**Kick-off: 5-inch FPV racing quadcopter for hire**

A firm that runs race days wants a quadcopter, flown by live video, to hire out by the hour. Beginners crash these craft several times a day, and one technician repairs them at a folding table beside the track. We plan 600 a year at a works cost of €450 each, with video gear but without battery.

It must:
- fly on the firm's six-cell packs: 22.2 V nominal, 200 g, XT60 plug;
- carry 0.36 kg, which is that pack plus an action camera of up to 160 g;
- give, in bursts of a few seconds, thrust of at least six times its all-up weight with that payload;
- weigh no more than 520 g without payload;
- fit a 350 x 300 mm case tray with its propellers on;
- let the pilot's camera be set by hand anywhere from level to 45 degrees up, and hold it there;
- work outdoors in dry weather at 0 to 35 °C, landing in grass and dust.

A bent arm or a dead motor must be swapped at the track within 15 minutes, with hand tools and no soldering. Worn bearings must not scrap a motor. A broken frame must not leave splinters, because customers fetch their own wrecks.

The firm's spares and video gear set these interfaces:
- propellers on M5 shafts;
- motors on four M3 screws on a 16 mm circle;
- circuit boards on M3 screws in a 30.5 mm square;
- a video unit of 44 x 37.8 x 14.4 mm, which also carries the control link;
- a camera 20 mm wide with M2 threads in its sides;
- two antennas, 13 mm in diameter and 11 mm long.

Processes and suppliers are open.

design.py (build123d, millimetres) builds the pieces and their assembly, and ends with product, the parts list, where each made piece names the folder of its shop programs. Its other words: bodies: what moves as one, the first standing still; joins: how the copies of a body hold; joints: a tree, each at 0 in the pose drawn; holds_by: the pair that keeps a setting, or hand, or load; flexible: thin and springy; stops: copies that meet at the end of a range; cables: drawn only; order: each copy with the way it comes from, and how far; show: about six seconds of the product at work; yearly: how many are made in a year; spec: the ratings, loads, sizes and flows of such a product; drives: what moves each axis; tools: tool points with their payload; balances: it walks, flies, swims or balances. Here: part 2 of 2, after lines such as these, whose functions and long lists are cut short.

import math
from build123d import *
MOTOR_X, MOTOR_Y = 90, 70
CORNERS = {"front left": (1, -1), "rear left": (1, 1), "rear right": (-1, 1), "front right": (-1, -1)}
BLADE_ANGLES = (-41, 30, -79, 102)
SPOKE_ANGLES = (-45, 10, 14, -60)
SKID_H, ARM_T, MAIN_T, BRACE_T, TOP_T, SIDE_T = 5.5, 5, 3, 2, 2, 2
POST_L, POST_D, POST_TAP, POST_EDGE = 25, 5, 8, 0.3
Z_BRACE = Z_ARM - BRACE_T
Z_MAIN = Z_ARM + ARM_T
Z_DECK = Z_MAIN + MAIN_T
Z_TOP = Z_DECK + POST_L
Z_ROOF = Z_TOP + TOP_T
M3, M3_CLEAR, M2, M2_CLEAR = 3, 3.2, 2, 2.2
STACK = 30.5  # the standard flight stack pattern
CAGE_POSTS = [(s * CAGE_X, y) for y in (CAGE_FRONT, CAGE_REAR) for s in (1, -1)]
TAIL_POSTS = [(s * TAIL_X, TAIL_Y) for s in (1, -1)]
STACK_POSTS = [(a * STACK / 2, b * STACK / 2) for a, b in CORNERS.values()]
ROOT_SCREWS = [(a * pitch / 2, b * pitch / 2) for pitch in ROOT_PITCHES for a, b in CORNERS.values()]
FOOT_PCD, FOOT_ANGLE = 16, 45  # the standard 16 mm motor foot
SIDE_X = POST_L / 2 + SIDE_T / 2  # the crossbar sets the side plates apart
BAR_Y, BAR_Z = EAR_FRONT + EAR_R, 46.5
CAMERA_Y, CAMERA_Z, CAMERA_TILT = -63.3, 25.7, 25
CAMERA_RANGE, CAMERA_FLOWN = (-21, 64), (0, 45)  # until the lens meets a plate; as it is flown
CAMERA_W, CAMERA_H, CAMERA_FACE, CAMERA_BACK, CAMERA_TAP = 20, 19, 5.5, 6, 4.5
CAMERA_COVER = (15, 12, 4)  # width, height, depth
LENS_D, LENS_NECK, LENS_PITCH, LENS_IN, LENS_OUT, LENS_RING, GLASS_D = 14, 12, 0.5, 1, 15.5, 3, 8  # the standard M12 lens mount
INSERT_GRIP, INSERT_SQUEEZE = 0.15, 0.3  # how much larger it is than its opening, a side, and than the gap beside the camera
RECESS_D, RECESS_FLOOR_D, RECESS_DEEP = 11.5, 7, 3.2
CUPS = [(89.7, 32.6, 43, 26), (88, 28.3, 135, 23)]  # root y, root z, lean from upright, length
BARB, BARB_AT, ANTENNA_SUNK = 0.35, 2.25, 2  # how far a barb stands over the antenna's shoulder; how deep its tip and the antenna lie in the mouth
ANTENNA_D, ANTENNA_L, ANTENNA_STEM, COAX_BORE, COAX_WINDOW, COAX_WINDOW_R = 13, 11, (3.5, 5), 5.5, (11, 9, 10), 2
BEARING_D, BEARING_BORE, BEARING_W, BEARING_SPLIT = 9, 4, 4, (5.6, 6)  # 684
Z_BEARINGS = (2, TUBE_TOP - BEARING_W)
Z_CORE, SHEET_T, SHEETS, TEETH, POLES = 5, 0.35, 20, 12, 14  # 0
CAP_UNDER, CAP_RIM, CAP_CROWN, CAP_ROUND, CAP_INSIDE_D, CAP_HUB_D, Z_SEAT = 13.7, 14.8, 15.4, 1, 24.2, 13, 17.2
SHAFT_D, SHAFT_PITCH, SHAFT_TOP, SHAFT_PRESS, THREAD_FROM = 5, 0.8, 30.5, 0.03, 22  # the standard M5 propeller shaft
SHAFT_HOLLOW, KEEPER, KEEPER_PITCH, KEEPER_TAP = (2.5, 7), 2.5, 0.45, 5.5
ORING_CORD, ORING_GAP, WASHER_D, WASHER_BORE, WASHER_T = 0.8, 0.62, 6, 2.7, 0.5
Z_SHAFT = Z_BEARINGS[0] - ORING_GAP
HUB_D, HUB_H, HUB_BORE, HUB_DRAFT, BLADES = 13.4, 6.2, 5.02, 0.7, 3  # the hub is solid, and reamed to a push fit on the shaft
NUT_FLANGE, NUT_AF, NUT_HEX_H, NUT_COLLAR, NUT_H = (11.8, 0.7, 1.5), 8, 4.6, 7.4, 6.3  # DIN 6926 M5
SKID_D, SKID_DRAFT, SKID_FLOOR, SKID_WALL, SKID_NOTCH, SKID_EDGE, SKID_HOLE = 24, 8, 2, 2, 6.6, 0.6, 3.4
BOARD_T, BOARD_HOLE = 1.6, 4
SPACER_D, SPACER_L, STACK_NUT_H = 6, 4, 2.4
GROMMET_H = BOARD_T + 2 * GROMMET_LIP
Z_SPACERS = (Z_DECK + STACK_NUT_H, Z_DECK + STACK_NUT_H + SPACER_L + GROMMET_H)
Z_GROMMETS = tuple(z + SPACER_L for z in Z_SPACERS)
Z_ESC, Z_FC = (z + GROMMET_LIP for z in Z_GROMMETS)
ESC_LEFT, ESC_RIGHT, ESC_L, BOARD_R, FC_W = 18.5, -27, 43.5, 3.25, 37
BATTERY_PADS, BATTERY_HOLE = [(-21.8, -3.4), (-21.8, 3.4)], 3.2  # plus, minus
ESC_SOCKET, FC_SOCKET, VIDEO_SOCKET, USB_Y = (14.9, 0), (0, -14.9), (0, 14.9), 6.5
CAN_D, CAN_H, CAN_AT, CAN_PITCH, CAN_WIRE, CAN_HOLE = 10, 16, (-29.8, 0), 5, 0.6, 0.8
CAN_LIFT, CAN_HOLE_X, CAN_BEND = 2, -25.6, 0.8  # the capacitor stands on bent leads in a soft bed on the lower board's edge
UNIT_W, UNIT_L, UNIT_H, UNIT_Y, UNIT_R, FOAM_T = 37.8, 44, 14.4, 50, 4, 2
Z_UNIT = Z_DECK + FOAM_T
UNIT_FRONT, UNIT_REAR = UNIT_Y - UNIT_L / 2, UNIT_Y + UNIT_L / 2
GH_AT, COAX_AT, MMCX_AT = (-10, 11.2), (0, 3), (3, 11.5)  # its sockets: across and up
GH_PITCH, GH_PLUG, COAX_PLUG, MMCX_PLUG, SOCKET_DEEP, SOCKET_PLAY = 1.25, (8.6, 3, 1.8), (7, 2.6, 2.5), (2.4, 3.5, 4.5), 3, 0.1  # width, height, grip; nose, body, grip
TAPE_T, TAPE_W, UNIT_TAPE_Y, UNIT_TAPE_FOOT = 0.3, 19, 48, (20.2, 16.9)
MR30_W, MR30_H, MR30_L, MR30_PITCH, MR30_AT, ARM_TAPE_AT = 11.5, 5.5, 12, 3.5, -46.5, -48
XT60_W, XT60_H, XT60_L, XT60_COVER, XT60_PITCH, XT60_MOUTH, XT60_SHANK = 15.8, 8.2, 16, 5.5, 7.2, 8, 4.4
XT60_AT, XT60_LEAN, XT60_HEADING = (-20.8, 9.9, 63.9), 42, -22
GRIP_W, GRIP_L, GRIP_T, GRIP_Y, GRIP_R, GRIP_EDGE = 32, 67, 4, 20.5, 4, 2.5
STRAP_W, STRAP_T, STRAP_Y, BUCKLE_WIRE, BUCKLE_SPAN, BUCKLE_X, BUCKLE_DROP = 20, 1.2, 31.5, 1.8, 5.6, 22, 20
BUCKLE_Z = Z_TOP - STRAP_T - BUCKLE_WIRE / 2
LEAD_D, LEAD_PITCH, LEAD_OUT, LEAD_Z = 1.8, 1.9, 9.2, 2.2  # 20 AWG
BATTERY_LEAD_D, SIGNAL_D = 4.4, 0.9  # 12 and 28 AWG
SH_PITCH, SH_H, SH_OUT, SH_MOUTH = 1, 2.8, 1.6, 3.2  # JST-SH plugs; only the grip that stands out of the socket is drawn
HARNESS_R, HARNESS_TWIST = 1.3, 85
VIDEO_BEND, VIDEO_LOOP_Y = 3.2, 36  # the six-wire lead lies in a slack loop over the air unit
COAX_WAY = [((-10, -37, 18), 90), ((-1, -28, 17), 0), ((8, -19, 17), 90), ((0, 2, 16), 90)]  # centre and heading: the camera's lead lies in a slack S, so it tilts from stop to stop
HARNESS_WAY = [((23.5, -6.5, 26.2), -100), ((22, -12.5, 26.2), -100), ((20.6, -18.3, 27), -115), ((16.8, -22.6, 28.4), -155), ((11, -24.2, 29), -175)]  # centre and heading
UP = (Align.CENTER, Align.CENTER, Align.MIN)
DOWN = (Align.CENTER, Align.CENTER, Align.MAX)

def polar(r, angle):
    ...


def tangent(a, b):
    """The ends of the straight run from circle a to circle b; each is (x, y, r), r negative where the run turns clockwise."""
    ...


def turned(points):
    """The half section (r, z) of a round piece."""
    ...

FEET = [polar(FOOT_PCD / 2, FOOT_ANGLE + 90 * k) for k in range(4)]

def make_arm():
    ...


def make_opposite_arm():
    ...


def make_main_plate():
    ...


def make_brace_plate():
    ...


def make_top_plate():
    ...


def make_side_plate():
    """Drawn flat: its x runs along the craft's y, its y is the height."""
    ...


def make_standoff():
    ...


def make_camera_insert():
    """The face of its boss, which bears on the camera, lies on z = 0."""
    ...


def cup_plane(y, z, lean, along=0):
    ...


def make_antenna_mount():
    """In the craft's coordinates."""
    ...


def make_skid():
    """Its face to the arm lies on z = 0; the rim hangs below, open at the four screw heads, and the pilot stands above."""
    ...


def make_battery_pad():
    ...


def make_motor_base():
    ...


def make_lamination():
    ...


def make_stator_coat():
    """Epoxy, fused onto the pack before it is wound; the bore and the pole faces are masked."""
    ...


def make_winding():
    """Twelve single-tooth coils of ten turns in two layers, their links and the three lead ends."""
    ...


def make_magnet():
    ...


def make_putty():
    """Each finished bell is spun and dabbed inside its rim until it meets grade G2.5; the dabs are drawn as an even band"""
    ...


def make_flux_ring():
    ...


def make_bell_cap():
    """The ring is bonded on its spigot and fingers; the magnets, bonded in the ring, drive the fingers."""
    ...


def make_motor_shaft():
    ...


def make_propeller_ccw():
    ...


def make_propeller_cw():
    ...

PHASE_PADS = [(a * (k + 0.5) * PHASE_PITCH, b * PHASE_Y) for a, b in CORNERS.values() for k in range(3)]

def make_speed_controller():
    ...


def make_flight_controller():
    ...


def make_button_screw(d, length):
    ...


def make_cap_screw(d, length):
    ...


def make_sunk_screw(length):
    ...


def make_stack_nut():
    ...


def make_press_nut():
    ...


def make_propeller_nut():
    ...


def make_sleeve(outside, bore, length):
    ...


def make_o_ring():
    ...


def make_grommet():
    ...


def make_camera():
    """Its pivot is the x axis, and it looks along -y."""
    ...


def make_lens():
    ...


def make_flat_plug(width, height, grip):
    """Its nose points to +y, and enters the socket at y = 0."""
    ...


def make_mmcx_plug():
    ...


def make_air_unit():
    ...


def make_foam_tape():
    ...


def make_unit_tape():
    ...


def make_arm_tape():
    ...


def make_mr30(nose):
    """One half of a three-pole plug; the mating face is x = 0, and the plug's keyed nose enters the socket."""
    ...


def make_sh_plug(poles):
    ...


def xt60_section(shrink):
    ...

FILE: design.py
def make_xt60():
    with BuildPart() as plug:
        with BuildSketch(Plane.XY.offset(XT60_COVER)):
            add(xt60_section(0))
        extrude(amount=XT60_L)
        with BuildSketch(Plane.XY.offset(XT60_COVER + XT60_L)):
            add(xt60_section(0.8))
        extrude(amount=-XT60_MOUTH, mode=Mode.SUBTRACT)
        with GridLocations(1, XT60_PITCH, 1, 2):
            Hole(XT60_SHANK / 2)
        with Locations((0, 0, XT60_COVER + 3.5)), GridLocations(XT60_H, 1, 2, 1):
            Box(0.8, XT60_W - 6, 4, mode=Mode.SUBTRACT)  # finger hollows
        with Locations((0, 0, XT60_COVER + XT60_L)), GridLocations(XT60_H - 1.6, 1, 2, 1):
            Cylinder(0.6, XT60_MOUTH, align=DOWN)  # guide ribs
    return plug.part


def make_xt60_pin():
    with BuildPart() as pin:
        Cylinder(1.75, 7, align=UP)
        fillet(pin.edges().group_by(Axis.Z)[-1], 0.8)
        Cylinder(XT60_SHANK / 2, XT60_COVER + XT60_L - XT60_MOUTH - 1, align=DOWN)  # shank and solder cup
        with Locations((0, 0, 7)):
            Hole(0.7, 5)
            with PolarLocations(0, 2, 45, 180):
                Box(4, 0.4, 5, align=DOWN, mode=Mode.SUBTRACT)
    return pin.part


def make_xt60_cover():
    with BuildPart() as cover:
        with BuildSketch():
            RectangleRounded(XT60_H, XT60_W, 3)
        extrude(amount=XT60_COVER)
        fillet(cover.edges().group_by(Axis.Z)[0], 1)
        with GridLocations(1, XT60_PITCH, 1, 2):
            Hole(XT60_SHANK / 2)
    return cover.part


def can_leads():
    reach = CAN_HOLE_X - CAN_AT[0]
    with BuildPart(mode=Mode.PRIVATE) as leads:
        with BuildLine(Plane.XZ.offset(CAN_PITCH / 2)):
            FilletPolyline((0, CAN_LIFT), (0, CAN_LIFT / 2), (reach, CAN_LIFT / 2), (reach, -BOARD_T - 0.6), radius=CAN_BEND)
        with BuildSketch(Plane.XY.offset(CAN_LIFT)):
            with Locations((0, -CAN_PITCH / 2)):
                Circle(CAN_WIRE / 2)
        mirror(sweep(), Plane.XZ)
    return leads.part


def make_capacitor():
    """Its origin lies under the can, level with the board's upper face."""
    r, bead, top = CAN_D / 2, CAN_D / 2 - 1.4, CAN_LIFT + CAN_H
    with BuildPart() as can:
        revolve(turned([(0, CAN_LIFT), (r, CAN_LIFT, 0.6), (r, top, 0.8), (bead, top), (bead, top - 0.3), (0, top - 0.3)]), Axis.Z)
        with Locations((0, 0, top - 0.3)), PolarLocations(0, 2, 45, 180):
            Box(2 * bead - 1, 0.4, 0.4, mode=Mode.SUBTRACT)  # the vent's score
        add(can_leads())
    return can.part


def make_capacitor_bed():
    with BuildPart() as bed:
        Cylinder(CAN_D / 2, CAN_LIFT, align=UP)
        Cylinder(CAN_D / 2, BOARD_T, align=DOWN)
        fillet(bed.edges().group_by(Axis.Z)[0], 1)
        with Locations((ESC_RIGHT - CAN_AT[0], 0, 0)):
            Box(CAN_D, CAN_D, BOARD_T, align=(Align.MIN, Align.CENTER, Align.MAX), mode=Mode.SUBTRACT)
        add(can_leads(), mode=Mode.SUBTRACT)
    return bed.part


def make_antenna():
    with BuildPart() as antenna:
        Cylinder(ANTENNA_D / 2, ANTENNA_L, align=UP)
        fillet(antenna.edges().group_by(Axis.Z)[-1], 1.5)
        Cylinder(ANTENNA_STEM[0] / 2, ANTENNA_STEM[1], align=DOWN)
    return antenna.part


BUCKLE_BAR = Vector(BUCKLE_X, BUCKLE_Z) + polar(BUCKLE_SPAN, -BUCKLE_DROP)
WRAP_R = (BUCKLE_WIRE + STRAP_T) / 2
STRAP_PATH = [  # centres (x, z) and radii of its bends: the sewn eye, under the top plate, over the pad, through the buckle and back
    (BUCKLE_X - 7, BUCKLE_Z + 0.2, 0), (BUCKLE_X, BUCKLE_Z, WRAP_R), (-22.5, Z_TOP - STRAP_T / 2 + 7, -7), (-22, 10.5, -41.3),
    (GRIP_W / 2 - GRIP_EDGE, Z_ROOF + GRIP_T - GRIP_EDGE, -GRIP_EDGE - STRAP_T / 2), (BUCKLE_X, BUCKLE_Z, -WRAP_R - STRAP_T - 0.1),
    (BUCKLE_BAR.X, BUCKLE_BAR.Y, WRAP_R), (7.5, 35, 21), (16.5, 45.5, 7.4), (1, 100, -48.6), (-24, 54.6, 0),
]


def make_strap():
    with BuildPart() as strap:
        with BuildSketch(Plane.XZ):
            with BuildLine():
                ends = []
                for side in (STRAP_T / 2, -STRAP_T / 2):
                    bends = [(x, z, r + side) for x, z, r in STRAP_PATH]
                    runs = [Line(*tangent(a, b)) for a, b in zip(bends, bends[1:])]
                    for a, b in zip(runs, runs[1:]):
                        TangentArc(a @ 1, b @ 0, tangent=a % 1)
                    ends.append((runs[0] @ 0, runs[-1] @ 1))
                for a, b in zip(*ends):
                    Line(a, b)
            make_face()
        extrude(amount=STRAP_W / 2, both=True)
    return strap.part


def make_buckle():
    with BuildPart() as buckle:
        with BuildLine() as loop:
            half = STRAP_W / 2 + BUCKLE_WIRE + 0.2
            FilletPolyline((0, -half), (BUCKLE_SPAN, -half), (BUCKLE_SPAN, half), (0, half), radius=BUCKLE_WIRE, close=True)
        with BuildSketch(Plane.XZ):
            Circle(BUCKLE_WIRE / 2)
        sweep(path=loop.wire())
    return buckle.part


# ======================================================================== places
def flipped(x, y, z):
    return Location((x, y, z), (180, 0, 0))


MOTORS = [Location((a * MOTOR_X, b * MOTOR_Y, Z_MAIN), (0, 0, math.degrees(math.atan2(b * MOTOR_Y, a * MOTOR_X)))) for a, b in CORNERS.values()]
HANDS = [a * b for a, b in CORNERS.values()]  # 1: the rotor turns anticlockwise; -1: clockwise, on an opposite arm
BELLS = [Location(m.position, (0, 0, angle)) for m, angle in zip(MOTORS, SPOKE_ANGLES)]
PROPS = [Location(m.position + Vector(0, 0, Z_SEAT), (0, 0, angle)) for m, angle in zip(MOTORS, BLADE_ANGLES)]
CAMERA = Location((0, CAMERA_Y, CAMERA_Z), (-CAMERA_TILT, 0, 0))
PLUG = Location(XT60_AT, (0, 0, XT60_HEADING)) * Rotation(0, XT60_LEAN, 0)
SH_PLUGS = [Location((*socket, z), (0, 0, heading)) * Location((SH_MOUTH, 0, 0), (roll, 0, 0))  # pin 1 lies at a plug's -y; the upper board's sockets hang upside down
            for socket, z, heading, roll in ((ESC_SOCKET, Z_ESC + BOARD_T, 0, 0), (FC_SOCKET, Z_FC, -90, 180), (VIDEO_SOCKET, Z_FC, 90, 180))]
ANTENNAS = [cup_plane(y, z, lean, length - ANTENNA_L - ANTENNA_SUNK).location for y, z, lean, length in CUPS]
GH_PLACE, COAX_PLACE = (Location((x, UNIT_FRONT, Z_UNIT + z)) for x, z in (GH_AT, COAX_AT))
MMCX_PLACES = [Location((s * MMCX_AT[0], UNIT_REAR, Z_UNIT + MMCX_AT[1]), (-90, 0, 0)) for s in (1, -1)]


def sideways(s, x, y, z):
    """A place whose z axis points out of side s, with its y axis up."""
    return Plane((s * x, y, z), x_dir=(0, s, 0), z_dir=(s, 0, 0)).location


if __name__ == "__main__":
    arm, side_plate, standoff, insert, skid = make_arm(), make_side_plate(), make_standoff(), make_camera_insert(), make_skid()
    base, lamination, winding, magnet, ring = make_motor_base(), make_lamination(), make_winding(), make_magnet(), make_flux_ring()
    cap, shaft, washer, o_ring = make_bell_cap(), make_motor_shaft(), make_sleeve(WASHER_D, WASHER_BORE, WASHER_T), make_o_ring()
    opposite_arm, coat, putty, mmcx = make_opposite_arm(), make_stator_coat(), make_putty(), make_mmcx_plug()
    ccw, cw, prop_nut = make_propeller_ccw(), make_propeller_cw(), make_propeller_nut()
    outer_ring, inner_ring = make_sleeve(BEARING_D, BEARING_SPLIT[1], BEARING_W), make_sleeve(BEARING_SPLIT[0], BEARING_BORE, BEARING_W)
    top_screw, post_screw, root_screw, stack_screw, keeper = make_button_screw(M3, 8), make_button_screw(M3, 10), make_button_screw(M3, 12), make_sunk_screw(25), make_button_screw(KEEPER, 5)
    motor_screw, camera_screw, press_nut, stack_nut, grommet = make_cap_screw(M3, 10), make_cap_screw(M2, 5), make_press_nut(), make_stack_nut(), make_grommet()
    spacer = make_sleeve(SPACER_D, M3_CLEAR, SPACER_L)
    motor_plug, motor_socket, arm_tape, antenna, pin = make_mr30(True), make_mr30(False), make_arm_tape(), make_antenna(), make_xt60_pin()
    assembly = Compound(children=[
        Location((0, 0, Z_MAIN)) * make_main_plate(),  # Main plate-1
        Location((0, 0, Z_BRACE)) * make_brace_plate(),  # Brace plate-1
        Location((0, 0, Z_TOP)) * make_top_plate(),  # Top plate-1
        *[m * Location((0, 0, -ARM_T)) * arm for m, hand in zip(MOTORS, HANDS) if hand > 0],  # Arm
        *[m * Location((0, 0, -ARM_T)) * opposite_arm for m, hand in zip(MOTORS, HANDS) if hand < 0],  # Opposite arm
        *[sideways(1, s * SIDE_X - SIDE_T / 2, 0, 0) * side_plate for s in (1, -1)],  # Side plate
        *[Location((x, y, Z_DECK)) * standoff for x, y in CAGE_POSTS + TAIL_POSTS],  # Knurled standoff
        sideways(1, -POST_L / 2, BAR_Y, BAR_Z) * standoff,  # Knurled standoff-7
        *[Location((x, y, Z_ROOF)) * top_screw for x, y in CAGE_POSTS + TAIL_POSTS],  # Top screw
        *[sideways(s, POST_L / 2 + SIDE_T, BAR_Y, BAR_Z) * top_screw for s in (1, -1)],  # Crossbar screw
        *[flipped(x, y, Z_MAIN) * post_screw for x, y in CAGE_POSTS + TAIL_POSTS],  # Standoff screw
        *[Location((x, y, Z_DECK)) * press_nut for x, y in ROOT_SCREWS],  # Press nut
        *[flipped(x, y, Z_BRACE) * root_screw for x, y in ROOT_SCREWS],  # Arm screw
        *[flipped(x, y, Z_MAIN) * stack_screw for x, y in STACK_POSTS],  # Stack screw
        *[Location((x, y, Z_SPACERS[0])) * spacer for x, y in STACK_POSTS],  # Lower spacer
        *[Location((x, y, Z_SPACERS[1])) * spacer for x, y in STACK_POSTS],  # Upper spacer
        *[Location((x, y, z)) * grommet for z in Z_GROMMETS for x, y in STACK_POSTS],  # Grommet
        *[Location((x, y, z)) * stack_nut for z in (Z_GROMMETS[1] + GROMMET_H, Z_DECK) for x, y in STACK_POSTS],  # Stack nut
        Location((0, 0, Z_ESC)) * make_speed_controller(),  # Speed controller-1
        Location((0, 0, Z_FC)) * make_flight_controller(),  # Flight controller-1
        Location((*CAN_AT, Z_ESC + BOARD_T)) * make_capacitor(),  # Capacitor-1
        Location((*CAN_AT, Z_ESC + BOARD_T)) * make_capacitor_bed(),  # Capacitor bed-1
        *[place * make_sh_plug(8) for place in SH_PLUGS[:2]],  # Harness plug
        SH_PLUGS[2] * make_sh_plug(6),  # Video plug-1
        PLUG * make_xt60(),  # Battery plug-1
        PLUG * make_xt60_cover(),  # Battery plug cover-1
        *[PLUG * Location((0, s * XT60_PITCH / 2, XT60_COVER + XT60_L - XT60_MOUTH)) * pin for s in (-1, 1)],  # Battery plug pin
        *[sideways(s, CAMERA_W / 2 - INSERT_SQUEEZE, CAMERA_Y, CAMERA_Z) * insert for s in (1, -1)],  # Camera insert
        CAMERA * make_camera(),  # Camera-1
        CAMERA * Rotation(90, 0, 0) * make_lens(),  # Camera lens-1
        *[sideways(s, POST_L / 2 + SIDE_T - RECESS_DEEP, CAMERA_Y, CAMERA_Z) * camera_screw for s in (1, -1)],  # Camera screw
        Location((0, UNIT_Y, Z_DECK)) * make_foam_tape(),  # Foam tape-1
        Location((0, UNIT_Y, Z_UNIT)) * make_air_unit(),  # Air unit-1
        GH_PLACE * make_flat_plug(*GH_PLUG),  # Air unit plug-1
        COAX_PLACE * make_flat_plug(*COAX_PLUG),  # Camera plug-1
        *[place * mmcx for place in MMCX_PLACES],  # Antenna plug
        Location((0, UNIT_TAPE_Y, 0)) * make_unit_tape(),  # Air unit tape-1
        Location() * make_antenna_mount(),  # Antenna mount-1
        *[place * antenna for place in ANTENNAS],  # Antenna
        Location((0, GRIP_Y, Z_ROOF)) * make_battery_pad(),  # Battery pad-1
        Location((0, STRAP_Y, 0)) * make_strap(),  # Battery strap-1
        Location((BUCKLE_X, STRAP_Y, BUCKLE_Z), (0, BUCKLE_DROP, 0)) * make_buckle(),  # Strap buckle-1
        *[m * Location((0, 0, -ARM_T)) * skid for m in MOTORS],  # Skid
        *[m * flipped(p.X, p.Y, -ARM_T - SKID_FLOOR) * motor_screw for m in MOTORS for p in FEET],  # Motor screw
        *[m * Location((MR30_AT, 0, 0)) * motor_plug for m in MOTORS],  # Motor plug
        *[m * Location((MR30_AT, 0, 0)) * motor_socket for m in MOTORS],  # Motor socket
        *[m * Location((ARM_TAPE_AT, 0, 0), (0, 0, 90)) * arm_tape for m in MOTORS],  # Arm tape
        *[m * base for m in MOTORS],  # Motor base
        *[m * Location((0, 0, Z_CORE + k * SHEET_T)) * lamination for m in MOTORS for k in range(SHEETS)],  # Stator lamination
        *[m * coat for m in MOTORS],  # Stator coat
        *[m * winding for m in MOTORS],  # Stator winding
        *[m * Location((0, 0, z)) * outer_ring for m in MOTORS for z in Z_BEARINGS],  # Bearing outer ring
        *[m * Location((0, 0, z)) * inner_ring for m in MOTORS for z in Z_BEARINGS],  # Bearing inner ring
        *[b * shaft for b in BELLS],  # Motor shaft
        *[b * cap for b in BELLS],  # Bell cap
        *[b * ring for b in BELLS],  # Rotor flux ring
        *[b * Rotation(0, 0, 360 / POLES * k) * magnet for b in BELLS for k in range(POLES)],  # Rotor magnet
        *[b * putty for b in BELLS],  # Balancing putty
        *[b * Location((0, 0, Z_SHAFT + ORING_GAP / 2)) * o_ring for b in BELLS],  # Shaft O-ring
        *[b * Location((0, 0, Z_SHAFT - WASHER_T)) * washer for b in BELLS],  # Shaft washer
        *[b * flipped(0, 0, Z_SHAFT - WASHER_T) * keeper for b in BELLS],  # Shaft screw
        *[p * cw for p, hand in zip(PROPS, HANDS) if hand < 0],  # Propeller CW
        *[p * ccw for p, hand in zip(PROPS, HANDS) if hand > 0],  # Propeller CCW
        *[p * Location((0, 0, HUB_H)) * prop_nut for p in PROPS],  # Propeller nut
    ])


# ======================================================================== product
def copies(name, count, first=1):
    return [f"{name}-{first + k}" for k in range(count)]


def of_motor(name, each, n):
    """The copies of a piece that belong to motor n (1 to 4)."""
    return copies(name, each, each * (n - 1) + 1)


def tapped(d, pitch, start, end):
    return {"male": False, "d": d, "pitch": pitch, "from": start, "to": end}


def at(place, *point):
    return list((place * Location(point)).position)


def toward(place, *way):
    return [b - a for a, b in zip(at(place, 0, 0, 0), at(place, *way))]


def wire(d, finish, *points):
    """Points are (place, direction), on the frame unless a body's name comes first."""
    return {"d": d, "finish": finish, "through": [[p[0] if len(p) > 2 else "frame", list(p[-2]), list(p[-1])] for p in points]}


NUMBERS = (1, 2, 3, 4)
ROTORS = [f"{corner} rotor" for corner in CORNERS]
PROP_COPIES = ["Propeller CW-1", "Propeller CCW-1", "Propeller CW-2", "Propeller CCW-2"]
ARM_COPIES = ["Opposite arm-1", "Arm-1", "Opposite arm-2", "Arm-2"]
ABOVE, BELOW = [0, 0, 1], [0, 0, -1]
RED, BLACK, WHITE, GREY, YELLOW, BLUE, BROWN = (f"#{tint} rubber" for tint in ("d8323c", "1c1d20", "f0f0f0", "9a9ca0", "e6d24a", "6a7fd0", "7a4a2a"))  # silicone leads


def rotor_copies(n):
    return [*(f"{name}-{n}" for name in ("Motor shaft", "Bell cap", "Rotor flux ring", "Balancing putty", "Shaft O-ring", "Shaft washer", "Shaft screw", "Propeller nut")),
            PROP_COPIES[n - 1], *of_motor("Rotor magnet", POLES, n), *of_motor("Bearing inner ring", 2, n)]


def motor_joins(n):
    sheets = of_motor("Stator lamination", SHEETS, n)
    return [*([sheet, holder, "glue"] for sheet in sheets for holder in (f"Stator coat-{n}", f"Motor base-{n}")), [f"Stator winding-{n}", f"Stator coat-{n}", "tie"],
            *([ring, f"Motor base-{n}", "press"] for ring in of_motor("Bearing outer ring", 2, n)),
            *([ring, f"Motor shaft-{n}", "press"] for ring in of_motor("Bearing inner ring", 2, n)),  # a push fit that the O-ring holds, so the bell comes off by hand
            [f"Motor shaft-{n}", f"Bell cap-{n}", "press"], [f"Rotor flux ring-{n}", f"Bell cap-{n}", "glue"], [f"Balancing putty-{n}", f"Bell cap-{n}", "glue"],
            *([magnet, holder, "glue"] for magnet in of_motor("Rotor magnet", POLES, n) for holder in (f"Rotor flux ring-{n}", f"Bell cap-{n}")),
            [f"Arm tape-{n}", ARM_COPIES[n - 1], "glue"], [f"Arm tape-{n}", f"Motor plug-{n}", "glue"], [f"Arm tape-{n}", f"Motor socket-{n}", "glue"]]


def put(names, way=None, travel=30, **more):
    step = {"put": [names] if isinstance(names, str) else names, **more}
    return step | {"from": way, "travel": travel} if way else step


def motor_steps(n):
    """The pack leaves the die interlocked, and is coated and wound before it meets the base; the bell is balanced before it meets its bearings."""
    outer, inner, sheets = of_motor("Bearing outer ring", 2, n), of_motor("Bearing inner ring", 2, n), of_motor("Stator lamination", SHEETS, n)
    stator = [put(sheets[0]), *(put(sheet, ABOVE, 5) for sheet in sheets[1:]), put(f"Stator coat-{n}", in_place="poured"), put(f"Stator winding-{n}", in_place="wound")]
    bell = [put(f"Bell cap-{n}"), put(f"Motor shaft-{n}", BELOW), put(f"Rotor flux ring-{n}", BELOW, 20), put(of_motor("Rotor magnet", POLES, n), BELOW, 20), put(f"Balancing putty-{n}", in_place="poured")]
    return {"group": f"motor {n}", "steps": [
        put(f"Motor base-{n}"), {"group": f"stator {n}", "steps": stator}, put(f"@stator {n}", ABOVE, 15),
        put([outer[1], inner[1]], ABOVE, 15),
        {"group": f"bell {n}", "steps": bell}, put(f"@bell {n}", ABOVE),  # a tube anvil reaches through the empty lower seat and backs the upper inner ring
        put([outer[0], inner[0]], BELOW, 15),  # a flat sleeve pushes both its rings; the nest backs the base's feet and the shaft's tip
        put(f"Shaft O-ring-{n}", BELOW, 10), put(f"Shaft washer-{n}", BELOW, 10), put(f"Shaft screw-{n}", BELOW, 15)]}


def arm_steps(n):
    """Arm and motor are threaded onto the skid's keyed pilot, which lines up their four holes."""
    return {"group": f"arm {n}", "steps": [put(f"Skid-{n}"), put(ARM_COPIES[n - 1], ABOVE, 15), motor_steps(n), put(f"@motor {n}", ABOVE), put(of_motor("Motor screw", 4, n), BELOW, 20)]}

def motor_leads(n):
    """From the winding to the plug, and from the socket to the speed controller's pads."""
    (a, b), m, leads = list(CORNERS.values())[n - 1], MOTORS[n - 1], []
    inward = toward(m, -1, 0, 0)
    for k in (-1, 0, 1):  # lead 1 lies nearest the nose or the tail
        v, (x, y) = k * a * b, PHASE_PADS[3 * n - 2 - k]
        leads.append(wire(LEAD_D, BLACK, (at(m, -LEAD_OUT, v * LEAD_PITCH, LEAD_Z), inward), (at(m, -21, v * 2.2, 1.5), inward), (at(m, MR30_AT + MR30_L, v * MR30_PITCH, MR30_H / 2), inward)))
        leads.append(wire(LEAD_D, BLACK, (at(m, MR30_AT - MR30_L, v * MR30_PITCH, MR30_H / 2), inward), (at(m, -71, v * 2.3 + a * b, 2.9), toward(m, -1, a * b * 0.2, 0.15)),
                          ((a * 25, b * (24.8 + 2 * k), 17.2), (-a, -b * 0.25, 0.45)), ((a * (16 - k), b * (24.4 + 1.9 * k), Z_ESC + 1), (-a, -b * 0.1, 0.45)),
                          ((x, y, Z_ESC + BOARD_T + LEAD_D / 2), (-a * 0.8, -b * 0.6, 0))))
    return leads


def battery_lead(side, finish):
    x, y = BATTERY_PADS[side > 0]
    return wire(BATTERY_LEAD_D, finish, ((x, y, Z_ESC + BOARD_T), ABOVE), ((x - 0.6, 2.3 * side - 0.8, 38), (-0.14, 0, 1)), ((x - 3.2, 2.3 * side + 2.4, 53), (0, 0.35, 1)),
                (at(PLUG, 0, side * XT60_PITCH / 2, 1), toward(PLUG, 0, 0, 1)))


def harness():
    """Eight wires, twisted, from the lower board's left edge round the front left post to the upper board's nose."""
    wires = []
    for k, colour in enumerate((RED, BLACK, YELLOW, BLUE, WHITE, WHITE, GREY, WHITE)):
        pin, points = (k - 3.5) * SH_PITCH, []
        for step, (centre, heading) in enumerate(HARNESS_WAY):
            turn = 45 * k + HARNESS_TWIST * step
            here = Location(centre, (0, 0, heading))
            lay, along = polar(HARNESS_R, turn), polar(HARNESS_R * math.radians(HARNESS_TWIST) / 6, turn + 90)
            points.append((at(here, 0, lay.X, lay.Y), toward(here, 1, along.X, along.Y)))
        wires.append(wire(SIGNAL_D, colour, (at(SH_PLUGS[0], SH_OUT, pin, SH_H / 2), (1, 0, 0)), *points, (at(SH_PLUGS[1], SH_OUT, pin, SH_H / 2), (0, 1, 0))))
    return wires


def video_leads():
    """The six wires rise behind the flight controller, turn over the air unit and come back down to its socket."""
    six, (gh_x, _, gh_z), grip = [], GH_PLACE.position, UNIT_FRONT - GH_PLUG[2]
    for k, colour in enumerate((RED, BLACK, WHITE, GREY, BROWN, YELLOW)):
        x, y, z = at(SH_PLUGS[2], SH_OUT, (k - 2.5) * SH_PITCH, SH_H / 2)
        back, high = gh_x - x / SH_PITCH * GH_PITCH, gh_z + 2 * VIDEO_BEND + 1
        six.append(wire(SIGNAL_D, colour, ((x, y, z), (0, 1, 0)), ((x, y + VIDEO_BEND, (z + high) / 2), ABOVE), ((x, y + 2 * VIDEO_BEND, high), (0, 1, 0)), ((x, VIDEO_LOOP_Y - 5, high), (0, 1, 0)),
                        (((x + back) / 2, VIDEO_LOOP_Y - 5 + (x - back) / 2, high), (-1, 0, 0)), ((back, VIDEO_LOOP_Y - 5, high), (0, -1, 0)), ((back, grip, high), (0, -1, 0)),
                        ((back, grip - VIDEO_BEND - 0.5, (high + gh_z) / 2), BELOW), ((back, grip, gh_z), (0, 1, 0))))
    coax = wire(2, BLACK, ("camera", at(CAMERA, 0, CAMERA_BACK + CAMERA_COVER[2], 0), toward(CAMERA, 0, 1, 0)), *((centre, polar(1, heading)) for centre, heading in COAX_WAY),
                (at(COAX_PLACE, 0, -COAX_PLUG[2], 0), (0, 1, 0)))
    aerials = [wire(1.4, BLACK, (at(place, 0, 0, -ANTENNA_STEM[1]), toward(place, 0, 0, -1)), ((0, y, z), toward(place, 0, 0, -1)), ((s * 2, 82, 29.5), (s * 0.2, -1, -0.4)), (at(plug, 0, 0, MMCX_PLUG[2]), (0, -1, 0)))
               for s, place, plug, (y, z, _, _) in zip((1, -1), ANTENNAS, MMCX_PLACES, CUPS)]
    return [*six, coax, *aerials]


# Rails
#   battery, 22.2 V (25.2 full): six-cell pack, XT60, two 12 AWG leads, speed controller J1. A hover takes about 7 A; 4 x 18 A empties the pack in a minute,
#     and 4 x 36 A is drawn for seconds. The plug's 60 A is its lasting rating. Through the pack's own 22 milliohms, full throttle is 4 x 30 A at 22.2 V
#     and 4 x 37 A at 25.2 V; each motor's processor reads the shunt, and throttles back at 4 x 36 A
#   10 V 0.15 A and 3.3 V 60 mA: step-down and regulator on the speed controller, for its gate drivers and processors
#   9 V 1 A: step-down on the flight controller, J2, six-wire lead, air unit, which feeds the camera through its coaxial lead
#   5 V and 3.3 V 0.3 A: step-down and regulator on the flight controller, for its processor, gyro and flight log
# Motors 1 to 4: three half bridges of 1.8 milliohms each, speed controller J3 to J6, three 20 AWG leads through an MR30 pair. A pin conducts for two thirds
#   of the time, so it is heated by 14.7 A rms lasting and 29.4 A rms in a burst. The motors brake and sense their speed through these leads
# Throttle, current and telemetry: eight-wire harness, speed controller J2 to flight controller J1
# Sticks and arming: the air unit's SBUS line, six-wire lead, J2, inverter, processor
# There is no fuse or stop button: the radio disarms the motors, and the XT60 isolates the craft
cables = [*(lead for n in NUMBERS for lead in motor_leads(n)), battery_lead(-1, RED), battery_lead(1, BLACK), *harness(), *video_leads()]

PLATE = {"material": "aluminium 7075-T6", "finish": "#2b2c2f anodised"}
BLACK_SCREW = {"finish": "blackened steel"}
PLUG_XT60 = "XT60H battery plug, male, 60 A, with cover"
FPV_CAMERA = "digital FPV camera 20 mm, 720p 120 fps, with 2.1 mm lens"
STRAP = "hook-and-loop battery strap 20 x 250 with steel buckle"
MR30 = "MR30 three-pole motor connector pair, 15 A lasting, 30 A peak"

product = {
    "name": "5-inch FPV racing quadcopter",
    "yearly": 600,
    "pieces": {
        "Main plate": {"folder": "main_plate", **PLATE, "material": "aluminium 6061-T6"},  # soft enough to flow into the press nuts' grooves
        "Brace plate": {"folder": "brace_plate", **PLATE},
        "Top plate": {"folder": "top_plate", **PLATE},
        "Arm": {"folder": "arm", **PLATE},
        "Opposite arm": {"folder": "opposite_arm", **PLATE},  # pockets make two hands of it
        "Side plate": {"folder": "side_plate", **PLATE},
        "Knurled standoff": {"folder": "knurled_standoff", "material": "aluminium 6061-T6", "finish": "#2fb9dc anodised"},
        "Camera insert": {"folder": "camera_insert", "material": "TPU", "finish": "#e0457f plastic"},
        "Antenna mount": {"folder": "antenna_mount", "material": "PA12", "finish": "#f76fae plastic"},
        "Skid": {"folder": "skid", "material": "PA6", "finish": "black plastic"},
        "Battery pad": {"folder": "battery_pad", "material": "rubber EPDM", "finish": "#3a3c42 rubber"},
        "Motor base": {"folder": "motor_base", "material": "aluminium 7075-T6", "finish": "#4a4d54 anodised"},
        "Stator lamination": {"folder": "stator_lamination", "material": "electrical steel M270-35A", "finish": "steel"},
        "Bell cap": {"folder": "bell_cap", "material": "aluminium 7075-T6", "finish": "#666b75 anodised"},
        "Rotor flux ring": {"folder": "flux_ring", "material": "mild steel S235", "finish": "#38393d paint"},
        "Motor shaft": {"folder": "motor_shaft", "material": "stainless steel 420", "finish": "stainless steel"},
        "Propeller CW": {"folder": "propeller_cw", "material": "PC", "finish": "#26282e clear"},
        "Propeller CCW": {"folder": "propeller_ccw", "material": "PC", "finish": "#26282e clear"},
        "Speed controller": {"folder": "speed_controller", "material": "FR4", "finish": "black plastic"},
        "Flight controller": {"folder": "flight_controller", "material": "FR4", "finish": "black plastic"},
        "Stator winding": {"bought": "silver-plated enamelled copper wire 0.5 mm, motor stator winding 12N14P, 1750 KV, 25.2 V 36 A", "material": "copper", "finish": "silver", "grams": 5},
        "Stator coat": {"bought": "epoxy resin for slot insulation, class F, 0.1 mm", "material": "epoxy resin", "finish": "#34352f plastic", "grams": 0.2},
        "Balancing putty": {"bought": "two-part epoxy resin putty for balancing", "material": "epoxy resin", "finish": "#39414f plastic", "grams": 0.04},
        "Rotor magnet": {"bought": "neodymium arc magnet N52SH, 7 x 3.6 x 1.6, for a motor rotor", "material": "neodymium", "finish": "nickel", "grams": 0.3},
        "Bearing outer ring": {"bought": "BEARING 684"},
        "Bearing inner ring": {"bought": "BEARING 684"},
        "Shaft O-ring": {"bought": "ORING 4x0.8"},
        "Shaft washer": {"bought": "ISO7089 M2.5", "finish": "brass"},
        "Shaft screw": {"bought": "ISO7380 M2.5x5 with thread lock", **BLACK_SCREW},
        "Motor screw": {"bought": "ISO4762 M3x10 with thread lock", **BLACK_SCREW},
        "Camera screw": {"bought": "ISO4762 M2x5 with thread lock", **BLACK_SCREW},
        "Top screw": {"bought": "ISO7380 M3x8 with thread lock", **BLACK_SCREW},
        "Crossbar screw": {"bought": "ISO7380 M3x8 with thread lock", **BLACK_SCREW},
        "Standoff screw": {"bought": "ISO7380 M3x10 with thread lock", **BLACK_SCREW},
        "Arm screw": {"bought": "ISO7380 M3x12 with thread lock", **BLACK_SCREW},
        "Stack screw": {"bought": "ISO10642 M3x25 with thread lock", **BLACK_SCREW},
        "Stack nut": {"bought": "ISO4032 M3 with thread lock", **BLACK_SCREW},
        "Press nut": {"bought": "CLINCH M3", **BLACK_SCREW},
        "Propeller nut": {"bought": "flanged nylon-insert lock nut M5, DIN 6926", "material": "steel", **BLACK_SCREW, "grams": 1.6, "threads": [tapped(SHAFT_D, SHAFT_PITCH, [0, 0, 0], [0, 0, NUT_H])]},
        "Lower spacer": {"bought": "round spacer M3 x 4, bore 3.2, outside 6, nylon", "material": "pa6", "finish": "white plastic", "grams": 0.09},
        "Upper spacer": {"bought": "round spacer M3 x 4, bore 3.2, outside 6, nylon", "material": "pa6", "finish": "white plastic", "grams": 0.09},
        "Grommet": {"bought": "silicone damping grommet M3 for a 4 mm board hole", "material": "silicone", "finish": "#e6c229 rubber", "grams": 0.1},
        "Capacitor": {"bought": "low-ESR electrolytic capacitor 470 uF 35 V, 10 x 16", "material": "aluminium", "finish": "aluminium", "grams": 2},
        "Capacitor bed": {"bought": "flexible polyurethane staking resin", "material": "polyurethane resin", "finish": "black plastic", "grams": 0.3},
        "Battery plug": {"bought": PLUG_XT60, "material": "PA6", "finish": "#f5b83d plastic", "grams": 2.5},
        "Battery plug cover": {"bought": PLUG_XT60, "material": "PA6", "finish": "#77797d plastic", "grams": 0.5},
        "Battery plug pin": {"bought": PLUG_XT60, "material": "brass", "finish": "gold", "grams": 0.42},
        "Harness plug": {"bought": "JST-SH plug, 8 poles", "material": "PA6", "finish": "white plastic", "grams": 0.06},
        "Video plug": {"bought": "JST-SH plug, 6 poles", "material": "PA6", "finish": "white plastic", "grams": 0.05},
        "Air unit plug": {"bought": "JST-GH plug, 6 poles, latching", "material": "PA6", "finish": "white plastic", "grams": 0.1},
        "Camera plug": {"bought": "micro-coaxial plug, latching", "material": "PA6", "finish": "black plastic", "grams": 0.1},
        "Antenna plug": {"bought": "MMCX plug, straight", "material": "brass", "finish": "gold", "grams": 0.3},
        "Motor plug": {"bought": MR30, "material": "PA6", "finish": "#77797d plastic", "grams": 1.2},
        "Motor socket": {"bought": MR30, "material": "PA6", "finish": "#3a3b3f plastic", "grams": 1.2},
        "Arm tape": {"bought": "PVC insulating tape 19 mm", "material": "PVC", "finish": "black plastic", "grams": 0.4, "flexible": True},
        "Air unit tape": {"bought": "PVC insulating tape 19 mm, long wrap", "material": "PVC", "finish": "#45464a plastic", "grams": 0.8, "flexible": True},
        "Foam tape": {"bought": "double-sided foam tape 30 x 2", "material": "foam", "finish": "black foam", "grams": 0.4},
        "Air unit": {"bought": "digital video and radio air unit 5.8 GHz, 7.4 to 17.6 V, 9 W, 44 x 37.8 x 14.4", "material": "aluminium", "finish": "aluminium", "grams": 37.6},
        "Antenna": {"bought": "5.8 GHz LHCP antenna with MMCX lead", "material": "ABS", "finish": "black plastic", "grams": 3.7},
        "Camera": {"bought": FPV_CAMERA, "material": "aluminium", "finish": "aluminium", "grams": 5.5,
                   "threads": [tapped(M2, 0.4, [s * CAMERA_W / 2, 0, 0], [s * (CAMERA_W / 2 - CAMERA_TAP), 0, 0]) for s in (1, -1)] + [tapped(LENS_NECK, LENS_PITCH, [0, -CAMERA_FACE, 0], [0, 0.8 - LENS_IN, 0])]},
        "Camera lens": {"bought": FPV_CAMERA, "material": "glass and ABS", "finish": "black plastic", "grams": 2.7,
                        "threads": [tapped(LENS_NECK, LENS_PITCH, [0, 0, LENS_IN], [0, 0, LENS_OUT - LENS_RING]) | {"male": True}]},
        "Battery strap": {"bought": STRAP, "material": "fabric", "finish": "#2e3035 fabric", "grams": 4, "flexible": True},
        "Strap buckle": {"bought": STRAP, "material": "steel", "finish": "nickel", "grams": 1.1},
    },
    "bodies": {"frame": ["Main plate-1"], **{rotor: rotor_copies(n) for n, rotor in zip(NUMBERS, ROTORS)}, "camera": ["Camera-1", "Camera lens-1", *copies("Camera screw", 2)]},
    "joins": [
        *(join for n in NUMBERS for join in motor_joins(n)),
        *([nut, "Main plate-1", "press"] for nut in copies("Press nut", 8)),
        ["Capacitor-1", "Speed controller-1", "solder"], ["Capacitor bed-1", "Speed controller-1", "glue"], ["Capacitor bed-1", "Capacitor-1", "glue"],
        *([pin, holder, "press"] for pin in copies("Battery plug pin", 2) for holder in ("Battery plug-1", "Battery plug cover-1")),  # the pins are moulded in, and the cover snaps on
        ["Foam tape-1", "Main plate-1", "glue"], ["Air unit-1", "Foam tape-1", "glue"], ["Air unit tape-1", "Air unit-1", "glue"],
        *([antenna, "Antenna mount-1", "snap"] for antenna in copies("Antenna", 2)), *([post, "Antenna mount-1", "press"] for post in copies("Knurled standoff", 2, 5)),
        ["Battery pad-1", "Top plate-1", "glue"], ["Battery strap-1", "Top plate-1", "tie"],  # the strap is a slack loop until it is drawn tight round a battery
    ],
    "joints": [
        *({"name": rotor, "type": "hinge", "on": "frame", "moves": rotor, "at": list(m.position), "axis": [0, 0, hand]} for rotor, m, hand in zip(ROTORS, MOTORS, HANDS)),
        {"name": "camera tilt", "type": "hinge", "on": "frame", "moves": "camera", "at": [0, CAMERA_Y, CAMERA_Z], "axis": [-1, 0, 0],
         "range": [angle - CAMERA_TILT for angle in CAMERA_RANGE], "holds_by": ["Camera insert-1", "Camera-1"]},
    ],
    "stops": [{"joint": "camera tilt", "at": angle - CAMERA_TILT, "between": ["Camera lens-1", plate]} for angle, plate in zip(CAMERA_RANGE, ("Main plate-1", "Top plate-1"))],
    # 1750 rpm a volt is 5.5 mN m an ampere: 18 A lasting and 36 A peak; 30,000 rpm under load
    "drives": [{"joint": rotor, "by": [f"Stator winding-{n}", f"Rotor flux ring-{n}"], "rated": 0.1, "peak": 0.2, "speed": 180000} for n, rotor in zip(NUMBERS, ROTORS)],
    "tools": [{"on": "Battery pad-1", "at": [0, GRIP_Y, Z_ROOF + GRIP_T], "payload_kg": 0.36}],
    "balances": True,
    "cables": cables,
    "order": [
        put("Main plate-1"), put(copies("Press nut", 8), ABOVE, 10),
        put(copies("Stack screw", 4), BELOW, 35), put(copies("Stack nut", 4, 5), ABOVE),
        put(copies("Knurled standoff", 6), ABOVE), put(copies("Standoff screw", 6), BELOW, 20),
        *(step for n in NUMBERS for step in (arm_steps(n), put(f"@arm {n}", BELOW, 45))), put("Brace plate-1", BELOW, 20), put(copies("Arm screw", 8), BELOW, 25),
        put(copies("Lower spacer", 4), ABOVE),
        {"group": "speed controller", "steps": [put("Speed controller-1"), put(copies("Grommet", 4), ABOVE, 10)]}, put("@speed controller", ABOVE),
        put(copies("Upper spacer", 4), ABOVE),
        {"group": "flight controller", "steps": [put("Flight controller-1"), put(copies("Grommet", 4, 5), ABOVE, 10)]}, put("@flight controller", ABOVE),
        put(copies("Stack nut", 4), ABOVE, 15),
        put("Harness plug-1", [1, 0, 0], 15), put("Harness plug-2", [0, -1, 0], 6), put("Video plug-1", [0, 1, 0], 6),
        put(["Battery plug-1", "Battery plug cover-1", *copies("Battery plug pin", 2)], ABOVE),
        put("Capacitor-1", ABOVE, 10), put("Capacitor bed-1", in_place="poured"),  # after the battery leads are soldered
        *(put([f"Motor plug-{n}", f"Motor socket-{n}"], ABOVE, 15) for n in NUMBERS), put(copies("Arm tape", 4), in_place="wound"),
        {"group": "air unit", "steps": [put("Air unit-1"), put(["Air unit plug-1", "Camera plug-1"], [0, -1, 0], 6)]},
        put("Foam tape-1", ABOVE), put("@air unit", ABOVE), put("Air unit tape-1", in_place="wound"),
        {"group": "camera cage", "steps": [put(["Camera-1", "Camera lens-1"]), *(step for k, s in ((1, 1), (2, -1)) for step in (
            put(f"Camera insert-{k}", [s, 0, 0], 15), put(f"Side plate-{k}", [s, 0, 0], 15), put(f"Camera screw-{k}", [s, 0, 0], 15)))]}, put("@camera cage", ABOVE, 45),
        {"group": "antennas", "steps": [put("Antenna mount-1"), *(put(f"Antenna-{k + 1}", toward(place, 0, 0, 1), 20) for k, place in enumerate(ANTENNAS))]},  # snapped in aside, so the tail takes no push
        put("@antennas", ABOVE, 40), put(copies("Antenna plug", 2), [0, 1, 0], 4),
        put("Top plate-1", path=[[0, 0, 14], [60, 0, 0]]), put(copies("Top screw", 6), ABOVE, 20),
        put("Knurled standoff-7", ABOVE, 15), put("Crossbar screw-1", [1, 0, 0], 15), put("Crossbar screw-2", [-1, 0, 0], 15),
        put("Battery pad-1", ABOVE, 15), put("Strap buckle-1", [1, 0, 0], 20), put("Battery strap-1", in_place="threaded"),
        put(PROP_COPIES, ABOVE), put(copies("Propeller nut", 4), ABOVE, 15),
    ],
    "show": [
        {"move": {"camera tilt": CAMERA_FLOWN[0] - CAMERA_TILT}, "seconds": 0.7}, {"move": {"camera tilt": CAMERA_FLOWN[1] - CAMERA_TILT}, "seconds": 1}, {"move": {"camera tilt": 0}, "seconds": 0.5},
        {"move": dict.fromkeys(ROTORS, 360), "seconds": 1.3}, {"move": dict.fromkeys(ROTORS, 2880), "seconds": 3, "steady": True},
    ],
    "spec": {
        "grams": 420, "volts": 22.2,
        "mates": [["Motor shaft-1", f"M{SHAFT_D}"], ["Arm-1", f"PCD {FOOT_PCD}"], ["Main plate-1", f"holes {STACK}"]],
        "loads": [{"on": f"Motor base-{n}", "newtons": 17, "way": ABOVE} for n in NUMBERS],  # thrust at 36 A and 33,000 rpm
    },
}
